**Kick-off: battery curtain driver for round rods**

Our customer supplies smart-home accessories to a large electronics manufacturer, which reopens the price every year. They want a curtain driver: a small battery robot that hangs on the rod already in a home and draws the curtain open or shut by Zigbee 3.0, by a button or by daylight. The users are mostly tenants, who won't take down a rod or call an electrician.

Plan for 200,000 a year at a factory cost of $22.

What it has to do:

- Fit smooth round rods of 25 to 32 mm. It goes on by hand, without tools, while the rod and curtain stay up.
- Push or pull the curtain's rings with 17 N at 120 mm/s. The customer will advertise it for curtains of up to 12 kg.
- Run nine months on a charge, with one opening and one closing a day on a 1.5 m rod. It charges from a USB-C supply of 5 V and 1.5 A.
- Let people still draw the curtain by hand.

Room and mass:

- At most 110 mm along the rod, so that the curtain still opens wide.
- At most 20 mm above the rod, as many hang close under the ceiling, and 160 mm below it.
- At most 36 mm from the rod's axis to the front or rear.
- At most 550 g, because many rods are thin tubes.

It works indoors at 0 to 45 °C, and IP20 is enough.

We mould and assemble small plastic appliances. Our moulds open along one line and take straight side slides only. The final assembly line doesn't solder.

# The design

**Gripping a rod I don't know**

The curtain's weight hangs on the rod, so my load is the drag of the rings: 17 N. A cord along the rod would pull well, but it needs pulleys fixed at both ends, and tenants won't fit those. That leaves a friction wheel on the rod. Allowing 4 N for the robot's own rolling drag, the tread must give 21 N. The robot's weight can't provide the grip: about 4.5 N at a friction of 0.5 gives 2.2 N. The wheel has to be clamped on.

With 20 mm above the rod, only a thin roller carriage fits on top. The body hangs below from two wire hooks, and drawing the hooks in presses the wheel against the rod's underside.

The carriage rests on four acetal rollers, on flanks that slope at 52°. The contact moves along a roller as the rod's size changes, from 4.5 to 9.0 mm down the flank. Rollers 10.6 mm long, centred at 6.5 mm, cover both ends of that range.

Between a 25 and a 32 mm rod, the wheel's height against the carriage changes by 3.5 + 3.5/cos 52° = 9.2 mm. Springs alone would change by 5.6 × 9.2 = 52 N each, so something must follow the rod's size. A thumbscrew is cheap, but the grip then depends on the user's hand, and nobody tightens it again as plastics creep. I use a small gearmotor with a lead screw, and springs on the hooks. Two springs of 5.6 N/mm, squeezed by 4.5 mm, give 50 N. Less the body's weight, the wheel presses with 46 N.

The screw is 4 × 0.7 mm. At a thread friction of 0.2, 0.035 N m gives about 65 N. Its lead angle of 3.6° is below the friction angle, so it holds without power. The controller sees the current rise when the wheel touches, runs on by 2.5 mm and stops. It repeats this each week.

The nut floats in a crossbar that passes round the travel motor and has a spring cage at each end. The traction acts 28 mm above the point where the hooks bear in their eyes, which changes each spring's load by 21 × 28/71.2 = 8.3 N, or 1.5 mm. The body therefore tilts. Tongues 23 mm long on the cages run in grooves of the chassis and take this moment, so the screw only pulls.

The hooks hang from two loops that swing open under the mounted rod and latch by hand. Hooks and rollers share the same 71.2 mm spacing, so the pull passes straight up to the rollers. The loops are PA6-GF30, with a stainless ring in each eye where the wire rubs.

**Getting 21 N out of one wheel**

A 23 mm wheel needs 21 × 0.0115 = 0.24 N m, and turns at 100 rpm for 120 mm/s. A brushed 20 mm gearmotor gives 0.2 N m at 133 rpm. Bevels of 15 and 20 teeth make 0.267 N m of that, or 0.24 after about 10 % of losses. A brushless motor would be quieter, but it needs a dearer driver. The drive runs some 2 hours in nine months, under 30 hours in ten years, so at $22 brushes are the right choice.

With its encoder and shaft the motor is 69 mm long. Across the rod, with two 1.8 mm walls, it takes 72.6 mm of the 72 allowed. Along the rod, it doesn't fit in the 58 mm between the spring cages. It stands upright, 16 mm to the left, and leaves the middle to the lead screw.

The countershaft lies 21.6 mm from the wheel's axis, so that its bevel gear clears the tyre. Two 36-tooth gears of module 0.6 would span that distance, but their tips would stand 2.9 mm out of the tower's top. I use two 18-tooth gears and a 32-tooth idler, whose pin passes the tyre with 1 mm to spare. A worm would save parts, but it would lock the curtain against a hand.

Each shaft runs in two 4 × 8 × 3 ball bearings, in the chassis and the gear cover, which keep the clamping force off the gearbox. The spur gears are sintered steel with oil in the pores, because grease beside the tyre would cost grip. The bevels are metal injection moulded and hardened. Pressing and moulding the teeth avoids cutting five gears per robot. The tyre is TPU, moulded over a PA6-GF30 hub that is itself moulded onto its shaft.

**Parts that leave a straight-opening mould**

The carriage is a hollow arch with rollers inside, and no straight-opening tool releases that in one piece. I split it into a frame, a hood and two identical end caps. The seams run through the roller windows, so frame and caps trap the roller pins between them.

The body's shells are ABS, 1.8 mm thick, and part on the middle plane. The wheel window, hook slots and charging port straddle that seam. The chassis, gear cover, motor strap and crossbar are PA6-GF30, as they carry load all year. The motor's plate is 1.5 mm stamped steel, with tabs into chassis and cover.

**Energy, wires and the order of building**

Two 18650 cells hold 3.7 × 6.4 = 23.7 Wh. A 1.5 m run takes 12.5 s, so 270 days of two runs take 1.9 h, or 11.6 Wh at 6.2 W. The rest feeds the radio. Doubling the pack would add 100 g and bring the robot to 559 g, over the limit.

Near the end of a charge the pack falls to 3.0 V, and a motor wound for 3.3 V would then run too slowly. Mine is wound for 2.4 V and draws 2.1 A. I allow 0.27 Ω for cells, cables and driver together, which leaves it 3.0 − 2.1 × 0.27 = 2.4 V. From a fuller pack, the driver chops the voltage down. Driver and fuse are chosen for the 2.8 A of starting. One contact of the plugs carries only 2 A, so the pack's and the motor's power leads are doubled, on plugs of 6 and 8 ways.

Bought in are the gearmotors, bearings, pack, switches, connectors, roller and hook pins, and screws. Five harnesses with keyed plugs stay inside the body, and none crosses into the carriage. Boards, motors and home switch must arrive with their joints soldered, as the final line only plugs. A slotted fin keeps the home switch's wires off the moving crossbar.

The chassis takes idler, home switch, crossbar with travel motor, clamp motor, shafts and gear cover, nearly all from the rear. The front shell is screwed on, boards and pack follow, and the rear shell snaps on last. For service its seam is prised open, which bares the pack and the main board.

**Against the memo**

- Rods of 25 to 32 mm: met for fit, with 36 mm between the carriage's feet. The grip at 25 mm is to be tested, as only 2 mm of draw is left there for sag, wear and creep, and each millimetre short costs 11 N.
- Mounting by hand: the room is there, as the hooks, let out fully, leave 11 mm of slack even on a 32 mm rod. The force on the loops' latches is to be tested.
- 17 N: not shown. The drive has 0.24 N m for the 0.24 it needs, and the 4 N of drag and 10 % of losses are guesses; if the measured pull falls short, I need a stronger gearmotor. The tyre also needs a friction of 21/46 = 0.46. To be tested on polished and dusty rods.
- 120 mm/s: reached only on paper. At rated load 100 rpm gives just 120 mm/s, with nothing over for the tyre's creep, and near the end of a charge the motor's 2.4 V hangs on my 0.27 Ω. Both are to be measured; a slower result calls for a faster winding, as a faster gear ratio would cost pull.
- 12 kg: missed on ordinary rings. 17 N moves 12 kg only at a ring friction of 0.14 or less. At 0.2 to 0.3 it moves 8.7 to 5.8 kg. At 0.3, 12 kg takes 12 × 9.81 × 0.3 = 35 N, twice my drive and clamp, so I ask the customer: advertise 5.8 kg, or pay for a bigger robot?
- Nine months: motion takes 11.6 of 23.7 Wh; standby drain is to be tested.
- USB-C charging: planned at 1.35 A into the pack, at most 5.7 W before losses out of the supply's 7.5 W; to be tested.
- Drawing by hand: to be tested. The wheel should turn the gearbox back, or slip.
- Along the rod: met, 96 mm of 110, or about 101 when tilted by 3°.
- Above: met in use, 17.9 mm at most, of 20. Laying the carriage over the rod takes more for a moment, 40 mm if it goes straight down, so mounting close under a ceiling is to be tested. There the carriage must be rolled on, front foot first: the foot is 14 mm thick, and the test must show that the whole turn stays within 20 mm.
- Below: met in use, 143 mm of 160, or about 145 when tilted; missed by about 11 mm while it is being hung on a 25 mm rod, as the let-out hooks lower the body by 20 mm and the swinging loops by up to 8 mm more.
- Front and rear: met in use, 32 mm of 36; missed while it is being hung, as the body then hangs from the open loops, 43 mm behind the rod's axis, and its back is 22 mm further, at about 65 mm. I ask the customer whether the limits below and to the rear also hold during hanging; if so, loops and hook travel must be laid out anew.
- Mass: met, about 460 g of 550.
- Zigbee, button and daylight: the button's switch is on the main board. Radio module, light sensor and motor drivers are planned there but aren't in the model yet, and must be placed first; radio range is to be tested.
- 0 to 45 °C: to be tested. IP20: met without seals, as its 12.5 mm probe can't pass the 4.3 mm hook slots or the gaps of at most about 2 mm round the wheel.
- $22 at 200,000 a year: not costed, which must be done before release. The brushed motor, pressed gears, standard cells and repeated caps, loops, shafts and gears serve it.

Two weak spots remain. Under full pull I estimate only 0.7 mm between the tower's corner and the rod, still to be tested. A telescopic rod with a 3 mm step asks for 1.5 + 1.5/cos 52° = 3.9 mm of spring travel, and I have at most 3, so such rods are out.

The model that follows has neither a new layout of loops and hook travel nor a bigger drive and clamp. I won't release it before the missing board parts are placed, the cost is worked out, the open tests are passed, the customer has answered both questions, and whatever the answers call for is worked out.

design.py (build123d, millimetres) builds the pieces and their assembly, and ends with product, the parts list, where each made piece names the folder of its shop programs. Its other words: bodies: what moves as one, the first standing still; joins: how the copies of a body hold; joints: a tree, each at 0 in the pose drawn; stops: copies that meet at the end of a range; loops: pins that close a linkage; couples: gears, screws, belts and cables; followers: pushed along until they touch; springs: their two ends; cables: drawn only; order: each copy with the way it comes from, and how far; show: about six seconds of the product at work; stands: false if it is held, hung or bolted down; mounted: what a wall, door or bench holds; limbs: a latch, tab or flap that bends as part of its piece; carries: the load of its use; yearly: how many are made in a year; spec: the ratings, loads, sizes and flows of such a product; turn: leaves its place by turning; drives: what moves each axis; tools: tool points with their payload. Part 1 of 2:

FILE: design.py
"""Curtain driver for round rods: a roller carriage rides on the rod, and the body hangs under it and drives with a friction wheel."""

import functools
import math

from build123d import *


SIDES = (-1, 1)
FRONT, REAR = SIDES
ON_BASE = (Align.CENTER, Align.CENTER, Align.MIN)

# ---- Body
WIDTH, DEPTH, HEIGHT = 96, 44, 140.5
SHOULDER_Z, TOWER_W = 108, 54.4
PANEL_Z, PANEL_RISE, PANEL_R = 47, 1, 7.5
PLAN_R, BOTTOM_R, BROW_R, EDGE_R = 18.5, 10.5, 1.8, 0.6
BROW_H, BROW_LEAN = 6, 0.4
SKIN_DRAFT, DRAFT, SHUT_OFF = 0.7, 0.6, 3.2
SEAM_GAP = 0.25
WALL, LIP_H, LIP_T, LIP_PLAY = 1.8, 1.6, 0.8, 0.05
WINDOW_L, WINDOW_W = 19.8, 24.4
WINDOW_LAND, WINDOW_RELIEF = 0.8, 1.3  # the window's ends are bevelled inside, clear of the tyre
SLOT_L, SLOT_W = 16.4, 4.3
PORT_L, PORT_W = 9.3, 3.6  # USB Type-C
BUTTON_Z, BUTTON_D, BUTTON_DISH = 57.5, 12, 0.4
LAMP_Z, LAMP_D = 74, 1.2
SENSOR_Z, SENSOR_D = 39, 6
FACE_Y = DEPTH / 2
BELLY_Y = FACE_Y - PANEL_RISE

# ---- Carriage; heights are measured from the centre of its crown
CROWN_Z, CROWN_R, VAULT_R, FLANK = 161.5, 22.5, 10, 52
FOOT_Y, FOOT_Z, FOOT_R = 25, -10.5, 7
HOOD_SEAM_Z, CAP_L = -8.5, 8.6
HOOK_X = 35.6
CAP_SCREWS = [(0, 15.5), (-FOOT_Y, FOOT_Z), (FOOT_Y, FOOT_Z)]
SINK_D, SINK_DEPTH = 3.6, 2.3
SHEET, BULKHEAD_X, TONGUE_R, TONGUE_Y = 1.5, 30, 19.7, 10
PIVOT_D, COLLAR_D, PIVOT_END_X = 4.7, 6.4, 40.8
ROLLER_D, ROLLER_L, ROLLER_PROUD, ROLLER_DOWN = 10, 10.6, 1, 6.5
AXLE_D, AXLE_L, CHEEK_T = 1.5, 14, 2.4
LOOP_W, LOOP_T, LOOP_R, LOOP_Z, LOOP_CROWN, LOOP_EDGE_R = 8, 2.5, 22.5, -14.8, 0.6, 0.4
LOOP_SLOT_W, LOOP_SLOT_Y, NOTCH_R = 9.4, 30, 1.2
KNUCKLE_D, LEDGE_Y, LEDGE_Z, TONGUE_T, BARB = 9.4, 19.8, -5.7, 1.3, 1.1
LATCH_LIFT = 0.4  # a loop shuts so much further than its barb needs to snap in
EYE_W, EYE_H, EYE_T, EYE_R, EYE_Z = 13, 15.5, 3.6, 5.5, -42.3
EYE_HOLE_W, EYE_HOLE_H, EYE_HOLE_Z = 5, 6.6, -42.6
EYE_POCKET_W, EYE_POCKET_H = 8, 3.4
INSERT_T, INSERT_COVER = 0.8, 1.3
LOOP_SWING, LATCH_ROOT_Y, LATCH_SWING = 62, -15, 3.1  # an open loop passes a rod of 35
ROLLER_OUT = VAULT_R - ROLLER_PROUD + ROLLER_D / 2
CAP_END_X = HOOK_X + CAP_L

# ---- Rod: the smallest that the wheel can reach with the hooks drawn in
ROD_D, ROD_WALL, ROD_L, FINIAL_D, FINIAL_L = 25, 0.8, 490, 32, 12
ROD_Z = CROWN_Z + (VAULT_R - ROLLER_PROUD - ROD_D / 2) / math.cos(math.radians(FLANK))

# ---- Hooks
WIRE_D, RING_R, NECK_ANGLE, TIP_ANGLE = 3, 5.5, 45, 25
RING_Z = CROWN_Z + EYE_HOLE_Z - EYE_HOLE_H / 2 + WIRE_D / 2 - RING_R
NECK_L = RING_R * (2 * math.cos(math.radians(NECK_ANGLE)) - 1) / math.sin(math.radians(NECK_ANGLE))
NECK_H = 2 * RING_R * math.sin(math.radians(NECK_ANGLE)) + NECK_L * math.cos(math.radians(NECK_ANGLE))
WIRE_CHAMFER, HOOK_PIN_D, HOOK_PIN_L, HOOK_PIN_Z = 0.4, 1.5, 8, 2.25  # spring pin ISO 8752

# ---- Travel drive
WHEEL_D, WHEEL_W, WHEEL_Z = 23, 22.8, 132
HUB_D, HUB_KEYS, HUB_SPOKES = 16, 8, 6
SPUR_M, SPUR_TEETH, IDLER_TEETH, SPUR_W, SPUR_Y, TRAIN_L, TRAIN_ANGLE = 0.6, 18, 32, 3.5, -15.2, 21.6, 48
BEVEL_M, PINION_TEETH, BEVEL_TEETH, BEVEL_W, PINION_HUB_D, BEVEL_HUB_D = 0.8, 15, 20, 3.3, 7.6, 8.6
THINNING = 0.1  # of the module, off each tooth for backlash
SHAFT_D, SHAFT_FLAT, SHAFT_FRONT_Y, SHAFT_REAR_Y = 5, 2.1, -15.5, 13
BEARING_BORE, BEARING_D, BEARING_W = 4, 8, 3  # MR84
JOURNAL_D = BEARING_BORE + 0.005  # k5
SEAT_D, END_PLAY = BEARING_D + 0.05, 0.25  # the rear bearings locate the shafts and the front ones float
PIN_D, PIN_BODY_D = 4, 5
MOTOR_D, MOTOR_Z, MOTOR_PILOT_D, MOTOR_SCREW_Y = 20, 102, 8, 7.5
GEARBOX_L, CAN_L, ENCODER_L, MOTOR_SHAFT_D, MOTOR_SHAFT_L, MOTOR_FLAT_Z = 22, 31, 7, 4, 9, 2.3
PLATE_W, PLATE_T, PLATE_BORE, PLATE_HOLE_D, TAB_W, TAB_X = 21, 1.5, MOTOR_PILOT_D + 0.1, 2.3, 4, 4.5
IDLER_BORE, IDLER_Y = PIN_D + 0.1, -15.55
TIGHT, BOND = 0.05, 0.08  # interference on knurls, and play of bonded bores
IDLER_REACH = SPUR_M * (SPUR_TEETH + IDLER_TEETH) / 2  # far enough from the wheel for the idler's pin to pass the tyre
IDLER_ANGLE = TRAIN_ANGLE - math.degrees(math.acos(TRAIN_L / 2 / IDLER_REACH))
IDLER_X, IDLER_Z = -IDLER_REACH * math.sin(math.radians(IDLER_ANGLE)), WHEEL_Z - IDLER_REACH * math.cos(math.radians(IDLER_ANGLE))
MOTOR_X, COUNTER_Z = -TRAIN_L * math.sin(math.radians(TRAIN_ANGLE)), WHEEL_Z - TRAIN_L * math.cos(math.radians(TRAIN_ANGLE))
PIN_SHOULDER_Y = IDLER_Y + SPUR_W + 0.15
PIN_L, PIN_BODY_L = PIN_SHOULDER_Y - (SHAFT_FRONT_Y - END_PLAY - BEARING_W), SHAFT_REAR_Y + BEARING_W - END_PLAY - PIN_SHOULDER_Y
SHAFTS = [(0, WHEEL_Z), (MOTOR_X, COUNTER_Z)]
MOTOR_TAIL_Z = MOTOR_Z - GEARBOX_L - CAN_L - ENCODER_L

# ---- Clamp drive
BAR_Z, BAR_H, BAR_Y, BAR_T, BAR_CORNER_X = 69.5, 9, 12.5, 1.9, 21
CAGE_TOP_Z, CAGE_H, CAGE_PLATE, CAGE_Y, CAGE_BACK_X, CAGE_END_X = 73, 25, 2, 5.8, 31, 39.6
SLIDE_W, SLIDE_L, SLIDE_Y = 2.4, 23, -10.6  # a tongue on each cage runs in a groove of the chassis, keeps the cage upright and takes the wheel's tilting moment
SLIDE_PLAYS = (0.45, 0.15)  # the right groove locates the crossbar, and the left one allows for the pitch of two mouldings
STROKE, OVERRUN, SPRING_OUT, SPRING_IN = 22.5, 2, 2.5, 3  # the overrun takes up sag, creep and wear on the smallest rod
SPRING_D, SPRING_WIRE, SPRING_COILS, SPRING_FREE, SPRING_L = 6.2, 0.9, 8, 18.5, 14  # 5.6 N/mm and 25 N each
RETAINER_W, RETAINER_T, RETAINER_RIM = 8, 4.5, 0.6
SCREW_D, LEAD, SCREW_L, SCREW_JOURNAL_D, SCREW_TIP_D, SCREW_TIP_L, SOCKET_D, SOCKET_L = 4, 0.7, 37, 3.96, 3, 3, 6.5, 6.4
NUT_W, NUT_L, NUT_NECK_D, NUT_FLANGE_T, NUT_FLOAT, YOKE_T = 8, 6.5, 6, 1.6, 0.3, 3
BEARING_FLANGE_D, BEARING_FLANGE_T, INNER_RING_D = 9.2, 0.6, 5.3  # MF84
N20_W, N20_H, N20_GEARBOX_L, N20_L, N20_SHAFT_D, N20_SHAFT_L, N20_TAG_Y, N20_Z = 10, 12, 9, 24, 3, 5, 3.5, 56.7  # N20 gearmotor
HOME_X, HOME_Y, HOME_L, HOME_T, HOME_H, HOME_PITCH = 15, -11.5, 13.3, 5.3, 7, 4  # D2HW microswitch; from the plunger's end its terminals are COM, NO and NC
HOME_POST_D, HOME_POST_L, HOME_POST_PITCH, HOME_POST_Z = 2.6, 5, 8.3, 5
PLUNGER_D, PLUNGER_X, PLUNGER_OUT, PLUNGER_TRAVEL, HOME_PRESS = 1.7, -2.85, 2.2, 2.1, 1.7  # it switches after 0.8
THRUST_Z, STEADY_Z, STEADY_T = 65, 102, 2
SOCKET_Z, THREAD_Z = THRUST_Z - BEARING_FLANGE_T, BEARING_W + 0.5 + LEAD
SOCKET_BORE, SOCKET_FLAT, SOCKET_FLOOR_Z = N20_SHAFT_D + 0.16, N20_SHAFT_D / 2 - 0.42, N20_Z + N20_SHAFT_L - SOCKET_Z + 0.6
SPRING_Z, YOKE_Z = CAGE_TOP_Z - CAGE_PLATE - SPRING_L, BAR_Z + BAR_H - NUT_FLANGE_T - YOKE_T
STEM_END_Z, SLIDE_Z = SPRING_Z - RETAINER_T, CAGE_TOP_Z - (CAGE_H + SLIDE_L) / 2
HOME_Z = BAR_Z + BAR_H + STROKE + PLUNGER_OUT - HOME_PRESS
HOME_POSTS = [(s * HOME_POST_PITCH / 2, HOME_POST_Z) for s in SIDES]

# ---- Chassis and its fastenings
RIB = 1.6
FLOOR_Y, WING_Y, COVER_RIM_Y = -17, -7.2, 17.5
TRAY_X, NECK_X, WING_X = 31, 24.5, 44.2
TRAY_BOTTOM_Z, TRAY_SHOULDER_Z, TRAY_TOP_Z, WING_BOTTOM_Z = 30, 105.5, 137.8, 14
BEARING_BOSS_D, BEARING_LIP = 11.4, 0.9
RAIL_X, CRADLE_Z = 18, (38, 51)
BOSS_D, POST_D, PILOT_D, CLEAR_D, SCREW_GRIP = 4.4, 4.8, 1.85, 2.5, 7.5
SHELL_SCREWS = [(-36, 34), (36, 34), (-39.8, 101.5), (39.8, 101.5)]  # the upper two, near the wheel, locate the chassis
COVER_SCREWS, COVER_COLLAR_L = [(-16.3, 131.8), (16.3, 131.8), (5, 104.6)], 5
STRAP_SCREWS = [(9.5, 44.5), (9.5, 56)]
BOARD_SCREWS = [(-11.5, 36.2), (16, 36.2), (15.5, 62.5)]
SNAPS = [*[(WING_X - 1.9, z) for z in (20, 54, 88)], (NECK_X - RIB, 131)]
SNAP_W, SNAP_T, SNAP_BARB, SNAP_RAMP = 7, 1.5, 0.8, 20  # the ramp draws the shell tight, and lets go when the seam is prised
GUIDE_Z = CAGE_TOP_Z + STROKE
STRAP_Y, STRAP_FOOT_Z = N20_H / 2, N20_Z - N20_L - RIB
FORK_Z, FORK_GAP, FORK_H = 104.2, 1.2, 3.5

# ---- Electrics
CELL_D, PACK_L, PACK_Z = 18.6, 68, 20  # two 18650 cells in their sleeve
SADDLE_X, SADDLE_T, PAD_L, PAD_W, PAD_T, PAD_R = 18, 1.6, 28, 9, 1, 1.5
BOARD_T, BOARD_Y, BOARD_W, BOARD_BOTTOM_Z, BOARD_TOP_Z = 1.2, 15.2, 56, 30.5, 93
PORT_BOARD_L, PORT_BOARD_W, PORT_BOARD_Z, PORT_NOTCH_W, PORT_NOTCH_Y = 60, 23, 7.6, 1.9, 10
BOARD_SLOT, BOARD_LEAD_IN, SADDLE_END_Y = 1.4, 1.8, {FRONT: -0.5, REAR: 6}
USB_L, USB_W, USB_H = 8.94, 3.16, 7.5  # USB Type-C receptacle
PH_PITCH, PH_DEPTH, PH_H, PH_PIN_BACK, PLUG_OUT = 2, 7.6, 4.8, 6.25, 2  # JST PH, side entry
PH_SMT_H, PH_SMT_PAD_BACK, PH_SMT_INSET = 5.5, 7.25, 0.6  # the same for surface mounting, so that no pins stand under the pack
MAIN_SOCKETS = {"Travel": (8, -1, 40.5), "Link": (5, 1, 43.5), "Clamp": (2, 1, 54), "Home": (3, 1, 62.5)}  # ways, edge, height
PORT_SOCKETS = {"Battery": (6, -1), "Link": (5, 1)}
KEY_W, KEY_H, KEY_STROKE, KEY_GAP = 5.2, 1.5, 0.25, 0.35  # SKQG tact switch
FLEXURE_L, FLEXURE_W, FLEXURE_T, PEG_X, PEG_PITCH, PEG_D, PEG_L, STAKE_D, STAKE_H = 15, 4, 1.2, -18, 7, 2, 1.8, 3.8, 0.8
PIPE_D, PIPE_Y = 3, 17.6
BOARD_BACK_Y, PORT_MOUTH_X = BOARD_Y + BOARD_T, PORT_BOARD_L / 2 - PH_SMT_INSET


# ---- Sketches and features that many pieces use


def rectangle(a0, a1, b0, b1, radius=0):
    with BuildSketch() as sketch:
        with Locations(((a0 + a1) / 2, (b0 + b1) / 2)):
            Rectangle(abs(a1 - a0), abs(b1 - b0))
        if radius:
            fillet(sketch.vertices(), radius)
    return sketch.sketch


def discs(diameter, *centres):
    with BuildSketch() as sketch:
        with Locations(*(centres or [(0, 0)])):
            Circle(diameter / 2)
    return sketch.sketch


def polygon(corners, radius=0):
    turning = sum(a[0] * b[1] - a[1] * b[0] for a, b in zip(corners, corners[1:] + corners[:1]))
    with BuildSketch() as sketch:
        Polygon(*(corners if turning > 0 else corners[::-1]), align=None)
        if radius:
            fillet(sketch.vertices(), radius)
    return sketch.sketch


def stadium(length, width, angle=0):
    with BuildSketch() as sketch:
        SlotOverall(length, width, rotation=angle)
    return sketch.sketch


def d_section(diameter, flat):
    """A round with one flat, which faces +x."""
    with BuildSketch() as sketch:
        Circle(diameter / 2)
        add(rectangle(flat, diameter, -diameter, diameter), mode=Mode.SUBTRACT)
    return sketch.sketch


def mirrored(half):
    return half + [(-a, b) for a, b in reversed(half) if a]


def prism(outline, axis, start, end, angle=0):
    """An outline in (y, z), (x, z) or (x, y), extruded along "x", "y" or "z" and narrowing by the draft angle as it goes."""
    plane, way = {"x": (Plane.YZ.offset(start), (1, 0, 0)), "y": (Plane.XZ.offset(-start), (0, 1, 0)), "z": (Plane.XY.offset(start), (0, 0, 1))}[axis]
    way = Vector(way) * math.copysign(1, end - start)
    solids = []
    for face in outline.faces():
        with BuildPart() as solid:
            extrude(plane * face, amount=abs(end - start), dir=way)
            if angle:
                draft(solid.faces().filter_by(lambda f: abs(f.normal_at().dot(way)) < 0.5), Plane(plane.origin, z_dir=way), angle)
        solids += solid.solids()
    return Part(solids)


def pad(*sizes):
    add(prism(*sizes))


def pocket(*sizes):
    add(prism(*sizes), mode=Mode.SUBTRACT)


def lead_in(diameter, centres, axis, face, way):
    """A chamfer on the mouths of holes that run that way from the face."""
    pocket(discs(diameter + 0.6, *centres), axis, face, face + way * 0.35, 40)


def turned(profile):
    """A profile in (radius, z), revolved about z."""
    revolve(Plane.XZ * polygon(profile), Axis.Z)


def polar(radius, degrees):
    return radius * math.cos(math.radians(degrees)), radius * math.sin(math.radians(degrees))


def widened(size, length, angle=DRAFT):
    """The size at the root of a drafted feature that has this size at its tip."""
    return size + 2 * abs(length) * math.tan(math.radians(angle))


# ---- Shells


@functools.cache
def skin(inset, side):
    """Half of the body with its tower and raised panel, that far inside the outer face."""
    outward = lambda edges: edges.filter_by(lambda e: abs(e.center().Y) > 0.1)
    with BuildPart() as belly:
        pad(rectangle(inset - WIDTH / 2, WIDTH / 2 - inset, inset, SHOULDER_Z - inset), "y", 0, side * (BELLY_Y - inset), SKIN_DRAFT)
        fillet(outward(belly.edges()).filter_by(Axis.Z, tolerance=2), PLAN_R - inset)
        fillet(outward(belly.faces().sort_by(Axis.Z)[0].edges()), BOTTOM_R - inset)
        if not inset:
            fillet(outward(belly.faces().sort_by(Axis.Z)[-1].edges()), EDGE_R)
    with BuildSketch() as panel:
        add(rectangle(inset - TOWER_W / 2, TOWER_W / 2 - inset, PANEL_Z + inset, HEIGHT - inset))
        fillet(panel.vertices().group_by(Axis.Y)[0], PANEL_R - inset)
    face, top = side * (FACE_Y - inset), HEIGHT - inset
    with BuildSketch() as flank:
        add(polygon([(0, 0), (face, 0), (face, HEIGHT - BROW_H), (face - side * BROW_LEAN, top - FACE_Y * math.tan(math.radians(SKIN_DRAFT))), (0, top)]))
        if not inset:
            fillet(flank.vertices().sort_by(Axis.Y)[-2], BROW_R)
            fillet(flank.vertices().sort_by(Axis.Y)[2], 5 * BROW_H)
    with BuildPart() as tower:
        pad(flank.sketch, "x", -TOWER_W, TOWER_W)
        with BuildSketch(mode=Mode.PRIVATE) as tall:
            add(panel.sketch)
            add(rectangle(inset - TOWER_W / 2, TOWER_W / 2 - inset, SHOULDER_Z, HEIGHT + WALL))
        add(prism(tall.sketch, "y", 0, side * DEPTH, SKIN_DRAFT), mode=Mode.INTERSECT)
        if not inset:
            fillet(tower.edges().filter_by(lambda e: abs(e.center().Y - face) < 0.01 and e.center().Z < SHOULDER_Z), EDGE_R)
        add(belly.part)
    return tower.part


def rim(inset):
    """The body's outline on the seam."""
    x, tower = WIDTH / 2 - inset, TOWER_W / 2 - inset
    with BuildSketch() as outline:
        add(polygon(mirrored([(x, inset), (x, SHOULDER_Z - inset), (tower, SHOULDER_Z - inset), (tower, HEIGHT - inset)])))
        fillet(outline.vertices().group_by(Axis.Y)[0], BOTTOM_R - inset)
    return outline.sketch


def openings(side):
    """The wheel's window, the hooks' slots and the charging port, all of which straddle the seam."""
    start, top = -side * 2 * LIP_H, 2 * WALL
    edge, land = WINDOW_L / 2, HEIGHT - WINDOW_LAND
    window = [(edge + WINDOW_RELIEF, HEIGHT - top), (edge + WINDOW_RELIEF, land - WINDOW_RELIEF), (edge, land), (edge, HEIGHT + top)]
    return [
        prism(polygon(mirrored(window)), "y", start, side * WINDOW_W / 2, DRAFT),
        *[prism(rectangle(s * HOOK_X - SLOT_W / 2, s * HOOK_X + SLOT_W / 2, SHOULDER_Z - top, SHOULDER_Z + top), "y", start, side * SLOT_L / 2, DRAFT) for s in SIDES],
        prism(stadium(PORT_L, PORT_W), "z", -top, top),
    ]


def saddles(side):
    """Two ribs that cup one cell and take the port board in slots with flared mouths; the front ones are long enough to hold it alone."""
    cell_y, seat_z, end_y = side * CELL_D / 2, PACK_Z - CELL_D / 2 - 0.1, SADDLE_END_Y[side]
    floor_y, throat_y, top_z = side * (PORT_NOTCH_Y + 0.1), end_y + side * BOARD_LEAD_IN, PORT_BOARD_Z + BOARD_SLOT
    lean = widened(0, floor_y - throat_y) / 2
    slot = [(floor_y, PORT_BOARD_Z), (floor_y, top_z), (throat_y, top_z + lean), (end_y, top_z + 0.7), (end_y, PORT_BOARD_Z - 1.2), (throat_y, PORT_BOARD_Z - lean)]
    with BuildPart() as ribs:
        for x in (-SADDLE_X, SADDLE_X):
            pad(rectangle(x - SADDLE_T / 2, x + SADDLE_T / 2, 0, TRAY_BOTTOM_Z - 0.3), "y", side * BELLY_Y, end_y, DRAFT)
        pocket(discs(CELL_D + 0.2, (cell_y, PACK_Z)), "x", -WIDTH, WIDTH)
        pocket(polygon([(0, seat_z - widened(0, cell_y) / 2), (cell_y, seat_z), (cell_y, PACK_Z), (0, PACK_Z)]), "x", -WIDTH, WIDTH)
        pocket(rectangle(0, cell_y + side * 5, PACK_Z, TRAY_BOTTOM_Z), "x", -WIDTH, WIDTH)
        pocket(polygon(slot), "x", -WIDTH, WIDTH)
        add(skin(WALL / 2, side), mode=Mode.INTERSECT)
    return ribs.part


@functools.cache
def make_front_shell():
    boss_y = WING_Y - WALL
    with BuildPart() as bosses:
        pad(discs(widened(BOSS_D, BELLY_Y + boss_y), *SHELL_SCREWS), "y", -BELLY_Y, boss_y, DRAFT)
        add(skin(WALL / 2, FRONT), mode=Mode.INTERSECT)
    with BuildSketch() as lip:
        add(rim(WALL - LIP_T))
        add(rim(WALL - LIP_PLAY), mode=Mode.SUBTRACT)
        add(rectangle(-PORT_L / 2 - 1, PORT_L / 2 + 1, 0, 2 * WALL), mode=Mode.SUBTRACT)
    with BuildPart() as shell:
        add(skin(0, FRONT))
        add(skin(WALL, FRONT), mode=Mode.SUBTRACT)
        pad(lip.sketch, "y", 0, LIP_H)
        add(bosses.part)
        pocket(discs(PILOT_D, *SHELL_SCREWS[:2]), "y", boss_y, boss_y - 8.5, DRAFT)
        pocket(discs(PILOT_D, *SHELL_SCREWS[2:]), "y", boss_y, boss_y - 6.8, DRAFT)
        add(saddles(FRONT))
        add(openings(FRONT), mode=Mode.SUBTRACT)
    return shell.part


def under_barb(x, z, side, reach):
    """The room between a hook's ramp and the seam, out to reach."""
    ramp = [(x + out, WING_Y - WALL - out * math.tan(math.radians(SNAP_RAMP))) for out in (-0.1, SNAP_BARB + 1)]
    corners = [(x - 0.1, SEAM_GAP), *ramp, (reach, ramp[-1][1]), (reach, SEAM_GAP)]
    return prism(polygon([(side * a, b) for a, b in corners]), "z", z - SNAP_W, z + SNAP_W)


def snap_hook(x, z, side):
    """An arm that reaches across the seam and catches under the chassis; x is the edge that it catches."""
    catch_y, tip_y = WING_Y - WALL, WING_Y - WALL - 3
    back, face, barb = side * (x - 0.1 - SNAP_T), side * (x - 0.1), side * (x + SNAP_BARB)
    grown = widened(0, FACE_Y - catch_y) / 2
    with BuildPart() as hook:
        pad(rectangle(back - side * grown * 0.6, barb + side * grown, z - SNAP_W / 2 - grown, z + SNAP_W / 2 + grown), "y", FACE_Y, tip_y, DRAFT)
        add(under_barb(x, z, side, WIDTH), mode=Mode.SUBTRACT)
        pocket(polygon([(barb + side, catch_y + 1), (barb, catch_y - 1), (face - side * 0.3, tip_y), (barb + side, tip_y)]), "z", z - SNAP_W, z + SNAP_W)
    return hook.part


@functools.cache
def make_rear_shell(staked=True):
    """The button's two pegs are moulded long, and get their heads when it is in place."""
    inner_y, pegs = FACE_Y - WALL, [(PEG_X, BUTTON_Z + s * PEG_PITCH / 2) for s in SIDES]
    head_d = STAKE_D if staked else PEG_D
    with BuildPart() as hooks:
        add([snap_hook(x, z, side) for x, z in SNAPS for side in SIDES])
        for side in SIDES:
            pad(rectangle(side * HOOK_X - 2.5, side * HOOK_X + 2.5, GUIDE_Z + 0.2, GUIDE_Z + 1.9), "y", BELLY_Y, WIRE_D / 2 + 0.3, DRAFT)
        add(skin(WALL / 2, REAR).fuse(prism(rim(WALL / 2), "y", 0, -FACE_Y)), mode=Mode.INTERSECT)
    with BuildPart() as shell:
        add(skin(0, REAR))
        add(skin(WALL, REAR), mode=Mode.SUBTRACT)
        pocket(rim(-1), "y", 0, SEAM_GAP)
        pocket(rim(WALL - LIP_T - LIP_PLAY), "y", 0, LIP_H)
        add(hooks.part)
        add(saddles(REAR))
        add(openings(REAR), mode=Mode.SUBTRACT)
        pad(discs(PEG_D, *pegs), "y", inner_y, inner_y - PEG_L)
        pad(discs(head_d, *pegs), "y", inner_y - PEG_L, inner_y - PEG_L - STAKE_H * (STAKE_D / head_d) ** 2)
        pad(discs(PIPE_D + 2.2, (0, LAMP_Z)), "y", inner_y, inner_y - 1.3)
        pocket(discs(PIPE_D + 2 * BOND, (0, LAMP_Z)), "y", inner_y, PIPE_Y)
        pocket(discs(LAMP_D + 2 * BOND, (0, LAMP_Z)), "y", inner_y, FACE_Y)
        pocket(discs(BUTTON_D + 0.5, (0, BUTTON_Z)), "y", inner_y, FACE_Y)
        pocket(discs(SENSOR_D + 2 * BOND, (0, SENSOR_Z)), "y", BELLY_Y - WALL, BELLY_Y)
    return shell.part


def make_button():
    """A dished cap on a flexure, whose foot is staked to the shell; z points out of the shell, from its inner face."""
    dish_r = ((BUTTON_D / 2 - 0.5) ** 2 + BUTTON_DISH**2) / (2 * BUTTON_DISH)
    holes = [(PEG_X, s * PEG_PITCH / 2) for s in SIDES]
    with BuildPart() as button:
        Cylinder(BUTTON_D / 2, WALL, align=ON_BASE)
        with BuildSketch(Plane.XZ):
            with Locations((0, WALL - BUTTON_DISH + dish_r)):
                Circle(dish_r)
            add(rectangle(0.3, BUTTON_D, 0, 2 * WALL), mode=Mode.INTERSECT)
            add(rectangle(0, 0.6, WALL - BUTTON_DISH, 2 * WALL))
        revolve(axis=Axis.Z, mode=Mode.SUBTRACT)
        with BuildSketch():
            Circle(BUTTON_D / 2 + 1)
            add(rectangle(PEG_X, 0, -FLEXURE_W / 2, FLEXURE_W / 2))
        extrude(amount=-FLEXURE_T)
        pad(rectangle(2 * PEG_X + FLEXURE_L, -FLEXURE_L, -PEG_PITCH + 1, PEG_PITCH - 1, 2), "z", 0, -PEG_L)
        pocket(discs(PEG_D + 0.15, *holes), "z", 0, -PEG_L)
        pocket(discs(BUTTON_D - 2.4), "z", 0.2, -FLEXURE_T)
        pad(discs(2), "z", 0.2, BOARD_BACK_Y + KEY_H + KEY_GAP - FACE_Y + WALL)
    return button.part


def make_light_pipe():
    inside = PIPE_Y - FACE_Y + WALL
    with BuildPart() as pipe:
        turned([(0, inside), (PIPE_D / 2, inside), (PIPE_D / 2, -0.3), (PIPE_D / 2 - 0.3, 0), (LAMP_D / 2, 0), (LAMP_D / 2, WALL - 0.1), (0, WALL - 0.1)])
    return pipe.part


def make_sensor_window():
    """Its skirt stands round the light sensor, just clear of the board."""
    r, skirt = SENSOR_D / 2, BOARD_BACK_Y + 0.5 - BELLY_Y + WALL
    with BuildPart() as window:
        turned([(0, 0.4), (r - 1.2, 0.4), (r - 1.2, -1.1), (r - 0.1, -1.1), (r - 0.1, skirt), (r + 1, skirt), (r + 1, 0), (r, 0), (r, WALL - 0.3), (r - 0.3, WALL), (0, WALL)])
    return window.part


# ---- Chassis


def tray(inset):
    x, neck = TRAY_X - inset, NECK_X - inset
    return polygon(mirrored([(x, TRAY_BOTTOM_Z + inset), (x, TRAY_SHOULDER_Z - inset), (neck, TRAY_SHOULDER_Z - inset), (neck, TRAY_TOP_Z - inset)]), 2 - inset / 2)


def tower_catches():
    """Notches under the tray's rim that leave a bridge for each upper snap."""
    x, z = SNAPS[-1]
    return [prism(rectangle(s * (x - 1.4), s * (x + 4), z - SNAP_W / 2 - 1.2, z + SNAP_W / 2 + 1.2), "y", FLOOR_Y - 2 * WALL, WING_Y - WALL, SHUT_OFF) for s in SIDES]


def wheel_notch():
    return prism(rectangle(-WHEEL_D / 2 - 0.5, WHEEL_D / 2 + 0.5, WHEEL_Z, HEIGHT), "y", WING_Y, FLOOR_Y, SHUT_OFF)


def post(places, top):
    """Screw posts on the chassis floor, cored from the front."""
    pad(discs(widened(POST_D, top - FLOOR_Y, 1), *places), "y", FLOOR_Y, top, 1)
    pocket(discs(PILOT_D, *places), "y", top, top - SCREW_GRIP)
    pocket(discs(widened(2.4, top - FLOOR_Y), *places), "y", FLOOR_Y - WALL, top - SCREW_GRIP - 1.4, DRAFT)


def locators(places, diameter, face, length):
    """Two collars that go over the ends of posts: a round one, and one that is slotted toward it."""
    mouth, bore = face - length, widened(diameter + 0.12, length, 1)
    both = lambda size: discs(size, places[0]) + Pos(*places[1]) * stadium(size + 0.5, size)
    pad(both(bore + 2.2), "y", face, mouth, DRAFT)
    pocket(both(bore), "y", mouth, face, 1)
    pocket(both(bore + 0.7), "y", mouth, mouth + 0.45, 40)


def bearing_seats(face, side):
    """Seats for the bearings of both shafts, with a lip behind the outer rings."""
    floor = face + side * BEARING_W
    pad(discs(BEARING_BOSS_D, *SHAFTS), "y", face, floor + side * BEARING_LIP)
    pocket(discs(SEAT_D, *SHAFTS), "y", face, floor)
    pocket(discs(BEARING_D - 1.6, *SHAFTS), "y", floor, floor + side * BEARING_LIP)
    lead_in(SEAT_D, SHAFTS, "y", face, side)


def tab_slots(start, end):
    """Slots for the motor plate's tabs, flared where these enter."""
    for x in (MOTOR_X - TAB_X, MOTOR_X + TAB_X):
        slot = lambda play: rectangle(x - TAB_W / 2 - play, x + TAB_W / 2 + play, MOTOR_Z - play, MOTOR_Z + PLATE_T + play)
        pocket(slot(0.05), "y", start, end)
        pocket(slot(0.55), "y", start, start + math.copysign(0.62, end - start), 40)


def grooves(more):
    """The outlines of the grooves for the crossbar's tongues, that much larger all round."""
    with BuildSketch() as outlines:
        for s, play in zip(SIDES, SLIDE_PLAYS):
            half = (SLIDE_W + play) / 2 + more
            add(rectangle(s * HOOK_X - half, s * HOOK_X + half, SLIDE_Z - OVERRUN - 0.5 - more, SLIDE_Z + SLIDE_L + STROKE + 0.5 + more))
    return outlines.sketch


def slide_ways():
    """A groove is sunk in each wing, with a lead-in."""
    pad(grooves(RIB), "y", WING_Y, SLIDE_Y - 0.4 - RIB, DRAFT)
    pocket(grooves(0), "y", WING_Y, SLIDE_Y - 0.4, DRAFT)
    pocket(grooves(0.35), "y", WING_Y, WING_Y - 0.45, 40)


def wire_fork():
    """A fin that keeps the home switch's wires off the crossbar; they are laid in from the rear, and the gear cover shuts the slot."""
    gap, face = FORK_GAP / 2, SHAFT_REAR_Y - 0.2
    pad(rectangle(NECK_X - 1.9, NECK_X + 0.1, FORK_Z - 2.5, FORK_Z + 2.5), "y", FLOOR_Y, face, DRAFT)
    slot = [(face - FORK_H, gap), (face - 0.6, gap + 0.05), (face, gap + 0.6)]
    pocket(polygon([(y, FORK_Z + s * z) for s in SIDES for y, z in slot[::s]]), "x", NECK_X - 3, NECK_X + 1)


@functools.cache
def make_chassis():
    inner_x, stop_z, n20_x, n20_y = TRAY_X - RIB / 2, BAR_Z - OVERRUN, N20_W / 2 + 0.05, N20_H / 2 + 0.05
    with BuildPart() as cradle:
        pad(rectangle(-inner_x, inner_x, THRUST_Z - 0.15, stop_z + 0.05), "y", FLOOR_Y, WING_Y, DRAFT)
        pad(rectangle(-10, 7, THRUST_Z - 0.15, stop_z + 0.05), "y", FLOOR_Y, 0, DRAFT)
        pad(rectangle(-10, 5, N20_Z - 0.05, N20_Z + 2), "y", FLOOR_Y, 0, DRAFT)
        pad(rectangle(-inner_x, 7.5, CRADLE_Z[1] - 1, CRADLE_Z[1] + 1), "y", FLOOR_Y, WING_Y, DRAFT)
        pad(rectangle(-10, 7.5, CRADLE_Z[1] - 1, CRADLE_Z[1] + 1), "y", FLOOR_Y, -3, DRAFT)
        pad(rectangle(-7, 7, CRADLE_Z[0], CRADLE_Z[0] + 1.8), "y", FLOOR_Y, 2, DRAFT)
        for s in SIDES:
            pad(rectangle(s * 4 - RIB / 2, s * 4 + RIB / 2, N20_Z + 1, THRUST_Z + 1), "y", FLOOR_Y, -4, DRAFT)
        pocket(rectangle(-widened(n20_x, 4), widened(n20_x, 4), CRADLE_Z[0] - 2, CRADLE_Z[1] + 2), "y", 2, -n20_y, DRAFT)
        pocket(discs(SOCKET_D + 0.8), "z", SOCKET_Z - SOCKET_L - 0.3, N20_Z + 3)  # a push on the hooks lands on this ledge, not on the motor's shaft
        pocket(discs(N20_SHAFT_D + 1.6), "z", N20_Z - 1, N20_Z + 3)
        pocket(discs(SEAT_D), "z", THRUST_Z - 1, BAR_Z)
        pocket(discs(MOTOR_D + 0.5, (MOTOR_X, 0)), "z", MOTOR_TAIL_Z, BAR_Z)
    with BuildPart() as chassis:
        pad(tray(0), "y", WING_Y, FLOOR_Y - WALL, DRAFT)
        for s in SIDES:
            wing = [(TRAY_X - 2, TRAY_BOTTOM_Z), (PACK_L / 2 + 0.3, TRAY_BOTTOM_Z), (PACK_L / 2 + 0.3, WING_BOTTOM_Z), (WING_X, WING_BOTTOM_Z), (WING_X, TRAY_SHOULDER_Z), (TRAY_X - 2, TRAY_SHOULDER_Z)]
            pad(polygon([(s * x, z) for x, z in wing]), "y", WING_Y, WING_Y - WALL)
        pocket(tray(RIB), "y", WING_Y, FLOOR_Y, DRAFT)
        add([wheel_notch(), *tower_catches()], mode=Mode.SUBTRACT)
        add(cradle.part)
        pad(rectangle(-4, COVER_SCREWS[2][0], STEADY_Z - 0.1, STEADY_Z + STEADY_T + 0.1), "y", FLOOR_Y, SCREW_TIP_D / 2, DRAFT)
        pocket(Pos(0, SCREW_TIP_D / 3) * stadium(SCREW_TIP_D + 2.2, SCREW_TIP_D + 0.2, 90), "z", STEADY_Z - 1, STEADY_Z + STEADY_T + 1)
        slide_ways()
        wire_fork()
        for s in SIDES:
            pad(rectangle(s * RAIL_X - RIB / 2, s * RAIL_X + RIB / 2, stop_z - 1, BAR_Z + BAR_H + STROKE - 0.5), "y", FLOOR_Y, -BAR_Y - 0.15, DRAFT)
            pad(rectangle(s * HOOK_X - 3.5, s * HOOK_X + 3.5, GUIDE_Z - 0.05, GUIDE_Z + 2), "y", WING_Y, WIRE_D / 2, DRAFT)
            pocket(Pos(s * HOOK_X, WIRE_D / 3) * stadium(WIRE_D + 2.3, WIRE_D + 0.3, 90), "z", GUIDE_Z - 1, GUIDE_Z + 3)
            for x, z in SNAPS[:-1]:
                pocket(rectangle(s * (x - 2.9), s * x, z - SNAP_W / 2 - 0.5, z + SNAP_W / 2 + 0.5), "y", WING_Y, WING_Y - WALL)
        locators(SHELL_SCREWS[2:], BOSS_D, WING_Y - WALL, 1.2)
        pocket(discs(CLEAR_D, *SHELL_SCREWS), "y", WING_Y, WING_Y - WALL)
        post(COVER_SCREWS, SHAFT_REAR_Y)
        post(STRAP_SCREWS, STRAP_Y)
        post(BOARD_SCREWS, BOARD_Y)
        seat_y = SHAFT_FRONT_Y - END_PLAY
        idler, idler_end = (IDLER_X, IDLER_Z), seat_y - BEARING_W - BEARING_LIP
        pad(discs(PIN_D + 2 * WALL, idler), "y", IDLER_Y - 0.1, idler_end)
        bearing_seats(seat_y, FRONT)
        pocket(discs(PIN_D - TIGHT, idler), "y", IDLER_Y, seat_y - BEARING_W)  # the pin is pressed in until it bottoms
        pocket(discs(PIN_D / 2, idler), "y", IDLER_Y, idler_end)
        lead_in(PIN_D - TIGHT, [idler], "y", IDLER_Y - 0.1, -1)
        tab_slots(FLOOR_Y, FLOOR_Y - WALL)
        switch_holes, switch_y = [(HOME_X + x, HOME_Z + z) for x, z in HOME_POSTS], HOME_Y - HOME_T / 2
        pad(discs(HOME_POST_D + 2.6, *switch_holes), "y", FLOOR_Y, switch_y)
        pocket(discs(HOME_POST_D + 0.1, *switch_holes), "y", switch_y, FLOOR_Y - WALL)
        lead_in(HOME_POST_D + 0.1, switch_holes, "y", switch_y, -1)
    return chassis.part


def make_gear_cover():
    """Carries the rear bearings and the idler pin's end; its collars go on first, and funnels find the shafts. One finger keeps the home switch in its holes, the other the lead screw's tip in its steady."""
    face, back, idler, pin_bore = SHAFT_REAR_Y, SHAFT_REAR_Y + WALL, (IDLER_X, IDLER_Z), PIN_BODY_D + 0.1
    with BuildSketch() as outline:
        add(polygon([(-NECK_X, MOTOR_Z - 3), (NECK_X, MOTOR_Z - 3), (NECK_X, 108), (20.3, 113), (20.3, TRAY_TOP_Z), (-20.3, TRAY_TOP_Z), (-20.3, 126), (-NECK_X, 123)], 2))
    with BuildSketch() as dish:
        add(outline.sketch)
        offset(amount=-1.2)
    with BuildPart() as cover:
        pad(outline.sketch, "y", face, COVER_RIM_Y, DRAFT)
        pocket(dish.sketch, "y", COVER_RIM_Y, back, DRAFT)
        pad(rectangle(HOME_X - 0.9, HOME_X + 0.9, HOME_Z + 0.3, HOME_Z + 4.3), "y", face, HOME_Y + HOME_T / 2 + 0.3, DRAFT)
        pad(rectangle(-1.2, 1.2, STEADY_Z, STEADY_Z + STEADY_T), "y", face, SCREW_TIP_D / 2 + 0.2, DRAFT)
        bearing_seats(face, REAR)
        pad(discs(pin_bore + 3.4, idler), "y", face, face + BEARING_W + BEARING_LIP)
        pocket(discs(pin_bore, idler), "y", face, face + BEARING_W)
        for bore, places in ((SEAT_D, SHAFTS), (pin_bore, [idler])):
            pad(discs(bore + 3.3, *places), "y", face, face - 1)
            pocket(discs(widened(bore, 1.5, 35), *places), "y", face - 1, face + 0.5, 35)
        locators(COVER_SCREWS[:2], POST_D, face, COVER_COLLAR_L)
        pocket(discs(CLEAR_D, *COVER_SCREWS), "y", face, back)
        tab_slots(face, back)
    return cover.part


def make_motor_strap():
    """Holds the clamp motor and the thrust bearing in their cradle; its foot keeps that motor up, and its rib backs the main board under the button."""
    top = BAR_Z - OVERRUN
    with BuildPart() as strap:
        pad(polygon([(-5.5, STRAP_FOOT_Z - 0.1), (2, STRAP_FOOT_Z - 0.1), (13, 42), (13, 58), (7, 61), (7, top - 0.05), (-5.5, top - 0.05)], 1.5), "y", STRAP_Y, STRAP_Y + WALL)
        pad(rectangle(-5.4, 6.5, THRUST_Z, top - 0.05), "y", STRAP_Y, 0, DRAFT)
        pad(rectangle(-4.2, -1.5, STRAP_FOOT_Z, STRAP_FOOT_Z + RIB), "y", STRAP_Y, 0, DRAFT)
        pocket(discs(SEAT_D), "z", THRUST_Z - 1, BAR_Z)
        pad(rectangle(-0.7, 0.7, STRAP_FOOT_Z + 1, top - 1), "y", STRAP_Y + WALL, STRAP_Y + WALL + 3, DRAFT)
        pad(rectangle(-0.9, 0.9, BUTTON_Z - 4, BUTTON_Z + 4), "y", STRAP_Y + WALL, BOARD_Y - 0.2, DRAFT)
        pocket(discs(CLEAR_D, *STRAP_SCREWS), "y", STRAP_Y, STRAP_Y + WALL)
    return strap.part


def motor_plate_outline():
    """Corners of the plate and their radii, with two tabs at each end."""
    w, a, b = PLATE_W / 2, TAB_X + TAB_W / 2, TAB_X - TAB_W / 2
    front, rear = FLOOR_Y - WALL, SHAFT_REAR_Y + WALL
    corners = mirrored([(b, FLOOR_Y), (b, front), (a, front), (a, FLOOR_Y), (w, FLOOR_Y), (w, SHAFT_REAR_Y), (a, SHAFT_REAR_Y), (a, rear), (b, rear), (b, SHAFT_REAR_Y)])
    return [(x, y, PLATE_T / 2 if y in (front, rear) or abs(x) == w else 0) for x, y in corners]


def make_motor_plate():
    with BuildPart() as plate:
        with BuildSketch() as blank:
            add(polygon([corner[:2] for corner in motor_plate_outline()]))
            fillet(blank.vertices().filter_by(lambda v: not FLOOR_Y - 1 < v.Y < SHAFT_REAR_Y + 1 or abs(v.X) > PLATE_W / 2 - 1), PLATE_T / 2)
            Circle(PLATE_BORE / 2, mode=Mode.SUBTRACT)
            with Locations((0, -MOTOR_SCREW_Y), (0, MOTOR_SCREW_Y)):
                Circle(PLATE_HOLE_D / 2, mode=Mode.SUBTRACT)
        extrude(amount=PLATE_T)
    return plate.part


# ---- Wheel and gears; z is the axis, and flats face +x


def hub_section():
    """The drum, with ridges that key the tyre."""
    with BuildSketch() as drum:
        Circle(HUB_D / 2)
        with PolarLocations(HUB_D / 2 - 0.2, HUB_KEYS):
            Rectangle(1.8, 1.8)
    return drum.sketch


def hub_blank():
    with BuildPart() as blank:
        for s in SIDES:
            pad(hub_section(), "z", 0, s * WHEEL_W / 2, 1)
    return blank.part


def make_wheel_hub():
    with BuildSketch() as cells:
        Circle(HUB_D / 2 - RIB)
        Circle(SHAFT_D / 2 + RIB, mode=Mode.SUBTRACT)
        with PolarLocations(HUB_D / 4, HUB_SPOKES):
            Rectangle(HUB_D / 2, 1.1, mode=Mode.SUBTRACT)
    with BuildPart() as hub:
        add(hub_blank())
        for s in SIDES:
            pocket(cells.sketch, "z", s * WHEEL_W / 2, s * WALL / 2, 1)
        pocket(d_section(SHAFT_D, SHAFT_FLAT), "z", -WHEEL_W / 2, WHEEL_W / 2)
    return hub.part


def make_tyre():
    with BuildPart() as tyre:
        Cylinder(WHEEL_D / 2, WHEEL_W)
        fillet(tyre.edges().filter_by(GeomType.CIRCLE), 0.5)
        add(hub_blank(), mode=Mode.SUBTRACT)
    return tyre.part


def half_tooth(module, teeth, radius):
    """Half the angle, in degrees, that an involute tooth of 20 degrees takes at that radius."""
    involute, pitch = lambda a: math.tan(a) - a, module * teeth / 2
    base = pitch * math.cos(math.radians(20))
    return math.degrees((math.pi / 2 - THINNING) * module / (2 * pitch) + involute(math.radians(20)) - involute(math.acos(min(base / radius, 1))))


@functools.cache
def spur_outline(teeth):
    """A tooth points to +x."""
    pitch, step = SPUR_M * teeth / 2, 360 / teeth
    root, radii = pitch - 1.25 * SPUR_M, (pitch * math.cos(math.radians(20)), pitch, pitch + SPUR_M)
    halves = [half_tooth(SPUR_M, teeth, r) for r in radii]
    with BuildSketch() as outline:
        with BuildLine():
            for at in (k * step for k in range(teeth)):
                rise, fall = ([polar(r, at + s * h) for r, h in zip(radii, halves)] for s in SIDES)
                ThreePointArc(*rise)
                Line(rise[-1], fall[-1])
                ThreePointArc(*fall[::-1])
                ThreePointArc(fall[0], polar(root, at + step / 2), polar(radii[0], at + step - halves[0]))
        make_face()
    return outline.sketch


def gear_bore():
    return d_section(SHAFT_D + BOND, SHAFT_FLAT + BOND / 2)


def make_spur_gear():
    with BuildPart() as gear:
        extrude(spur_outline(SPUR_TEETH), amount=SPUR_W)
        pocket(gear_bore(), "z", 0, SPUR_W)
    return gear.part


def make_idler_gear():
    with BuildPart() as gear:
        extrude(spur_outline(IDLER_TEETH), amount=SPUR_W)
        pocket(discs(IDLER_BORE), "z", 0, SPUR_W)
    return gear.part


def pin_profile(journal_d=PIN_D):
    """z = 0 is the shoulder that keeps the idler on its journal; the body runs on past the tyre into the gear cover."""
    r, body = journal_d / 2, PIN_BODY_D / 2
    return [(0, -PIN_L), (PIN_D / 2 - 0.3, -PIN_L), (r, 0.5 - PIN_L), (r, 0), (body, 0), (body, PIN_BODY_L - 0.7), (body - 0.5, PIN_BODY_L), (0, PIN_BODY_L)]


def make_idler_pin():
    with BuildPart() as pin:
        turned(pin_profile())
    return pin.part


def back_cone(teeth, mate, height, scale=1):
    """(radius, z) on a bevel gear's back cone, that far above the pitch circle; the apex is the origin."""
    cone = math.atan2(teeth, mate)
    return scale * (BEVEL_M * teeth / 2 + height * math.cos(cone)), scale * (height * math.sin(cone) - BEVEL_M * mate / 2)

def bevel(teeth, mate, hub_d, mounting, bore):
    """A straight bevel gear that lies below its apex, with a gap toward +x."""
    distance, virtual = BEVEL_M * math.hypot(teeth, mate) / 2, teeth * math.hypot(teeth, mate) / mate
    small, pitch, rim_depth = 1 - BEVEL_W / distance, BEVEL_M * virtual / 2, -1.9 * BEVEL_M
    flank = [polar(r, 180 / virtual - half_tooth(BEVEL_M, virtual, r)) for r in (pitch - 0.5 * BEVEL_M, pitch + 0.35 * BEVEL_M, pitch + 1.2 * BEVEL_M)]
    root = (pitch - 1.25 * BEVEL_M, flank[0][1] - 0.75 * BEVEL_M * math.tan(math.radians(9)))

    def gap(scale):
        place = lambda p, s: Vector(back_cone(teeth, mate, p[0] - pitch, scale)[0], s * p[1] * scale, back_cone(teeth, mate, p[0] - pitch, scale)[1])
        with BuildLine() as section:
            for s in SIDES:
                Line(place(root, s), place(flank[0], s))
                ThreePointArc(*(place(p, s) for p in flank))
            for p in (root, flank[-1]):
                Line(place(p, -1), place(p, 1))
        return Face(section.wire())

    with BuildPart() as cutter:
        loft([gap(small - 0.1), gap(1.1)], ruled=True)
    back, front = back_cone(teeth, mate, rim_depth), back_cone(teeth, mate, rim_depth, small)
    with BuildPart() as gear:
        turned([(0, -mounting), (hub_d / 2 - 0.1, -mounting), (hub_d / 2, back[1]), back, back_cone(teeth, mate, BEVEL_M), back_cone(teeth, mate, BEVEL_M, small), front, (0, front[1])])
        with PolarLocations(0, teeth):
            add(cutter.part, mode=Mode.SUBTRACT)
        pocket(bore, "z", -mounting, front[1])
    return gear.part


def make_bevel_pinion():
    return bevel(PINION_TEETH, BEVEL_TEETH, PINION_HUB_D, COUNTER_Z - MOTOR_Z - MOTOR_FLAT_Z, d_section(MOTOR_SHAFT_D + BOND, (MOTOR_SHAFT_D + BOND) / 2 - 0.5))


def make_bevel_gear():
    return bevel(BEVEL_TEETH, PINION_TEETH, BEVEL_HUB_D, WHEEL_W / 2, gear_bore())


def shaft_profile():
    """(radius, z) from the front end to the rear."""
    front, rear, journal, r = SHAFT_FRONT_Y, SHAFT_REAR_Y, JOURNAL_D / 2, SHAFT_D / 2
    return [(journal - 0.3, front - BEARING_W), (journal, front - BEARING_W + 0.3), (journal, front), (r - 0.2, front), (r, front + 0.3), (r, rear), (journal, rear), (journal, rear + BEARING_W - 0.3), (journal - 0.3, rear + BEARING_W)]


def make_shaft():
    profile = shaft_profile()
    with BuildPart() as shaft:
        turned([(0, profile[0][1]), *profile, (0, profile[-1][1])])
        pocket(rectangle(SHAFT_FLAT, SHAFT_D, -SHAFT_D, SHAFT_D), "z", SHAFT_FRONT_Y, WHEEL_W / 2)
    return shaft.part


# ---- Clamp


def bar_outline(inset):
    slant = math.atan2(BAR_Y - CAGE_Y, CAGE_BACK_X - BAR_CORNER_X)
    end = CAGE_BACK_X - inset
    half = [(BAR_CORNER_X - inset * math.tan(slant / 2), BAR_Y - inset), (end, CAGE_Y - inset * math.tan(math.pi / 4 - slant / 2))]
    return polygon(mirrored(half + [(x, -y) for x, y in reversed(half)]))


def cage_rooms(side):
    """The room for one retainer and, narrower, for its spring; the step between them is the stop. Ramps at the mouth lead the squeezed spring in."""
    floor, step, roof = CAGE_TOP_Z - CAGE_H + CAGE_PLATE, SPRING_Z + RETAINER_RIM + SPRING_IN, CAGE_TOP_Z - CAGE_PLATE
    wide, narrow, mouth = RETAINER_W / 2 + 0.22, SPRING_D / 2 + 0.3, CAGE_END_X + 0.5
    lean = widened(0, mouth - HOOK_X) / 2
    room = prism(polygon(mirrored([(wide, floor - lean), (wide, step + lean), (narrow, step + lean), (narrow, roof + lean)])), "x", side * mouth, side * CAGE_BACK_X, DRAFT)
    ramp = lambda z, way, half: prism(polygon([(side * (mouth - 1.5), z), (side * mouth, z), (side * mouth, z + way)]), "y", 0.05 - half, half - 0.05)
    return room + ramp(floor, -1, wide) + ramp(roof, 1, narrow)


def nut_room(start, end):
    """The room for one of the nut's square flanges, open toward the travel motor's window."""
    half = NUT_W / 2 + NUT_FLOAT
    return prism(rectangle(-half - 1, half, -half, half), "z", start, end, DRAFT)


def make_crossbar():
    """A frame round the travel motor, with a spring cage at each end; the nut floats in its yoke, so that the lead screw only pulls."""
    top, yoke = BAR_Z + BAR_H, NUT_W / 2 + NUT_FLOAT
    with BuildSketch() as windows:
        add(bar_outline(BAR_T))
        Rectangle(2.4, 2 * BAR_Y, mode=Mode.SUBTRACT)
        add(rectangle(-yoke, yoke + BAR_T, -yoke - BAR_T, yoke + BAR_T), mode=Mode.SUBTRACT)
        add(rectangle(yoke, yoke + BAR_T, -BAR_Y, BAR_Y), mode=Mode.SUBTRACT)
    with BuildPart() as tongue:
        half = widened(SLIDE_W, WING_Y + CAGE_Y - 0.5) / 2
        pad(rectangle(-half, half, SLIDE_Z, SLIDE_Z + SLIDE_L), "y", 0.5 - CAGE_Y, SLIDE_Y, DRAFT)
        chamfer(tongue.faces().sort_by(Axis.Y)[0].edges(), 0.4)
    with BuildPart() as bar:
        pad(bar_outline(0), "z", BAR_Z, top, DRAFT)
        with Locations(*[(s * HOOK_X, 0) for s in SIDES]):
            add(tongue.part)
        for s in SIDES:
            cage = rectangle(s * (CAGE_BACK_X - BAR_T), s * CAGE_END_X, -CAGE_Y, CAGE_Y)
            pad(cage, "z", BAR_Z, CAGE_TOP_Z, DRAFT)
            pad(cage, "z", BAR_Z, CAGE_TOP_Z - CAGE_H, DRAFT)
            add(cage_rooms(s), mode=Mode.SUBTRACT)
            pocket(discs(WIRE_D + 0.25, (s * HOOK_X, 0)), "z", CAGE_TOP_Z, SPRING_Z)
            lead_in(WIRE_D + 0.25, [(s * HOOK_X, 0)], "z", CAGE_TOP_Z, -1)
        pocket(windows.sketch, "z", top, BAR_Z, DRAFT)
        add([nut_room(top, YOKE_Z + YOKE_T), nut_room(BAR_Z, YOKE_Z)], mode=Mode.SUBTRACT)
        pocket(Pos(-yoke, 0) * stadium(2 * yoke + NUT_NECK_D + 2 * NUT_FLOAT, NUT_NECK_D + 2 * NUT_FLOAT), "z", YOKE_Z, YOKE_Z + YOKE_T)
    return bar.part


def make_hook():
    """z = 0 is the end of the stem; the ring opens to +y. A pin across the stem sets the hook's height and keeps it from turning."""
    ring_z = RING_Z - STEM_END_Z
    with BuildPart() as hook:
        with BuildLine(Plane.YZ):
            stem = Line((0, 0), (0, ring_z - NECK_H))
            bend = JernArc(stem @ 1, stem % 1, RING_R, NECK_ANGLE)
            neck = Line(bend @ 1, bend @ 1 + bend % 1 * NECK_L)
            JernArc(neck @ 1, neck % 1, RING_R, -(NECK_ANGLE + 180 + TIP_ANGLE))
        with BuildSketch():
            Circle(WIRE_D / 2)
        sweep()
        chamfer([edge for end in hook.faces().filter_by(GeomType.PLANE) for edge in end.edges()], WIRE_CHAMFER)
        pocket(discs(HOOK_PIN_D, (0, HOOK_PIN_Z)), "x", -WIRE_D, WIRE_D)
    return hook.part


def make_spring():
    with BuildPart() as spring:
        Cylinder(SPRING_D / 2, SPRING_L, align=ON_BASE)
        Hole(SPRING_D / 2 - SPRING_WIRE)
    return spring.part


def make_retainer():
    """A square block that slides in the cage, with a cup for the spring above and a groove for the hook's pin below."""
    groove = HOOK_PIN_D + 0.1
    with BuildPart() as retainer:
        outline = rectangle(-RETAINER_W / 2, RETAINER_W / 2, -RETAINER_W / 2, RETAINER_W / 2, 0.5)
        pad(outline, "z", RETAINER_T + RETAINER_RIM, 0, DRAFT)
        pocket(discs(SPRING_D + 0.2), "z", RETAINER_T, RETAINER_T + RETAINER_RIM)
        pocket(discs(WIRE_D + 0.15), "z", 0, RETAINER_T)
        lead_in(WIRE_D + 0.15, [(0, 0)], "z", RETAINER_T, -1)
        pocket(Pos(0, HOOK_PIN_Z + (HOOK_PIN_D - 6) / 2) * stadium(6, groove, 90), "x", -RETAINER_W, RETAINER_W)
    return retainer.part


def screw_blank_profile():
    """The lead screw before its thread is rolled; z = 0 is the step on the head that bears on the thrust bearing's inner ring."""
    r, blank, head, step, tip, end = SCREW_JOURNAL_D / 2, (SCREW_D - 0.65 * LEAD) / 2, SOCKET_D / 2, INNER_RING_D / 2 - 0.1, SCREW_TIP_D / 2, SCREW_L + SCREW_TIP_L
    return [(0, -SOCKET_L), (head - 0.3, -SOCKET_L), (head, 0.3 - SOCKET_L), (head, -0.4), (step, -0.4), (step, 0), (r, 0), (r, BEARING_W), (blank, BEARING_W + 0.5),
            (blank, SCREW_L), (tip, SCREW_L + 0.4), (tip, end - 0.3), (tip - 0.3, end), (0, end)]


def make_lead_screw():
    with BuildPart() as screw:
        turned(screw_blank_profile())
        pad(discs(SCREW_D), "z", THREAD_Z, SCREW_L)
        pocket(d_section(SOCKET_BORE, SOCKET_FLAT), "z", -SOCKET_L, SOCKET_FLOOR_Z)
    return screw.part


def make_lead_nut():
    """Square bar with a round neck; z = 0 is its top."""
    with BuildPart() as nut:
        for z in (0, NUT_FLANGE_T - NUT_L):
            pad(rectangle(-NUT_W / 2, NUT_W / 2, -NUT_W / 2, NUT_W / 2), "z", z, z - NUT_FLANGE_T)
        pad(discs(NUT_NECK_D), "z", 0, -NUT_L)
        Hole(SCREW_D / 2)
    return nut.part


# ---- Carriage; sketches are in (y, z)


def on_flank(out, down, side=1):
    """A point that far out from the crown's centre, square to a flank, and that far down along it."""
    sine, cosine = polar(1, FLANK)[::-1]
    return side * (out * sine + down * cosine), out * cosine - down * sine


def flank_patch(out0, out1, down0, down1, side):
    return polygon([on_flank(o, d, side) for o, d in ((out0, down0), (out1, down0), (out1, down1), (out0, down1))])


@functools.cache
def arch(inset):
    """The carriage's section, that far inside its faces."""
    cosine, sine = polar(1, FLANK)
    knee_r = (CROWN_R - (FOOT_Y + FOOT_R) * sine - HOOD_SEAM_Z * cosine) / (1 - sine)
    hollow_r = (VAULT_R - (FOOT_Y - FOOT_R) * sine - FOOT_Z * cosine) / (1 - sine)
    knee, hollow = (FOOT_Y + FOOT_R - knee_r, HOOD_SEAM_Z), (FOOT_Y - FOOT_R - hollow_r, FOOT_Z)
    at = lambda centre, radius, angle, s: (s * (centre[0] + polar(radius, angle)[0]), centre[1] + polar(radius, angle)[1])
    with BuildSketch() as section:
        with BuildLine():
            for crown_r, centre, radius in ((CROWN_R - inset, knee, knee_r - inset), (VAULT_R + inset, hollow, hollow_r + inset)):
                ThreePointArc(on_flank(crown_r, 0, -1), (0, crown_r), on_flank(crown_r, 0, 1))
                for s in SIDES:
                    Line(on_flank(crown_r, 0, s), at(centre, radius, 90 - FLANK, s))
                    ThreePointArc(*(at(centre, radius, (90 - FLANK) * k / 2, s) for k in (2, 1, 0)))
            for s in SIDES:
                Line(at(knee, knee_r - inset, 0, s), at((FOOT_Y, FOOT_Z), FOOT_R - inset, 0, s))
                ThreePointArc(*(at((FOOT_Y, FOOT_Z), FOOT_R - inset, a, s) for a in (0, -90, -180)))
        make_face()
    return section.sketch


def roof():
    """All that lies on the hood's side of the lengthwise seams."""
    middle = (CROWN_R + VAULT_R) / 2
    return polygon(mirrored([(0, middle), on_flank(middle, -4), on_flank(middle, 14), (FOOT_Y, HOOD_SEAM_Z), (WIDTH, HOOD_SEAM_Z), (WIDTH, WIDTH)]))


def seam_notches(way, end=1):
    """Half of each roller's window and of each loop's slot, reaching from the seam at that end outward (1) or inward (-1)."""
    seam, half = end * HOOK_X, ROLLER_L / 2 + 0.6

    def notch(outline, size, through, rounded):
        reach = seam + end * way * size / 2
        with BuildPart() as cutter:
            pad(outline, "x", seam - end * way * 0.5, reach, SHUT_OFF)
            fillet(cutter.edges().filter_by(lambda e: abs(e.center().X - reach) < 0.01 and abs((e % 0).dot(Vector(0, *through))) > 0.9 and rounded(e.center())), NOTCH_R)
        return cutter.part

    return [
        *[notch(flank_patch(VAULT_R - 2, VAULT_R + 3, ROLLER_DOWN - half, ROLLER_DOWN + half, s), ROLLER_D + 1, on_flank(1, 0, s), lambda at: True) for s in SIDES],
        *[notch(rectangle(s * (LEDGE_Y - 0.2), s * LOOP_SLOT_Y, FOOT_Z - FOOT_R - 1, FOOT_Z - 0.5), LOOP_SLOT_W, (0, 1), lambda at: abs(at.Y) > FOOT_Y) for s in SIDES],
    ]
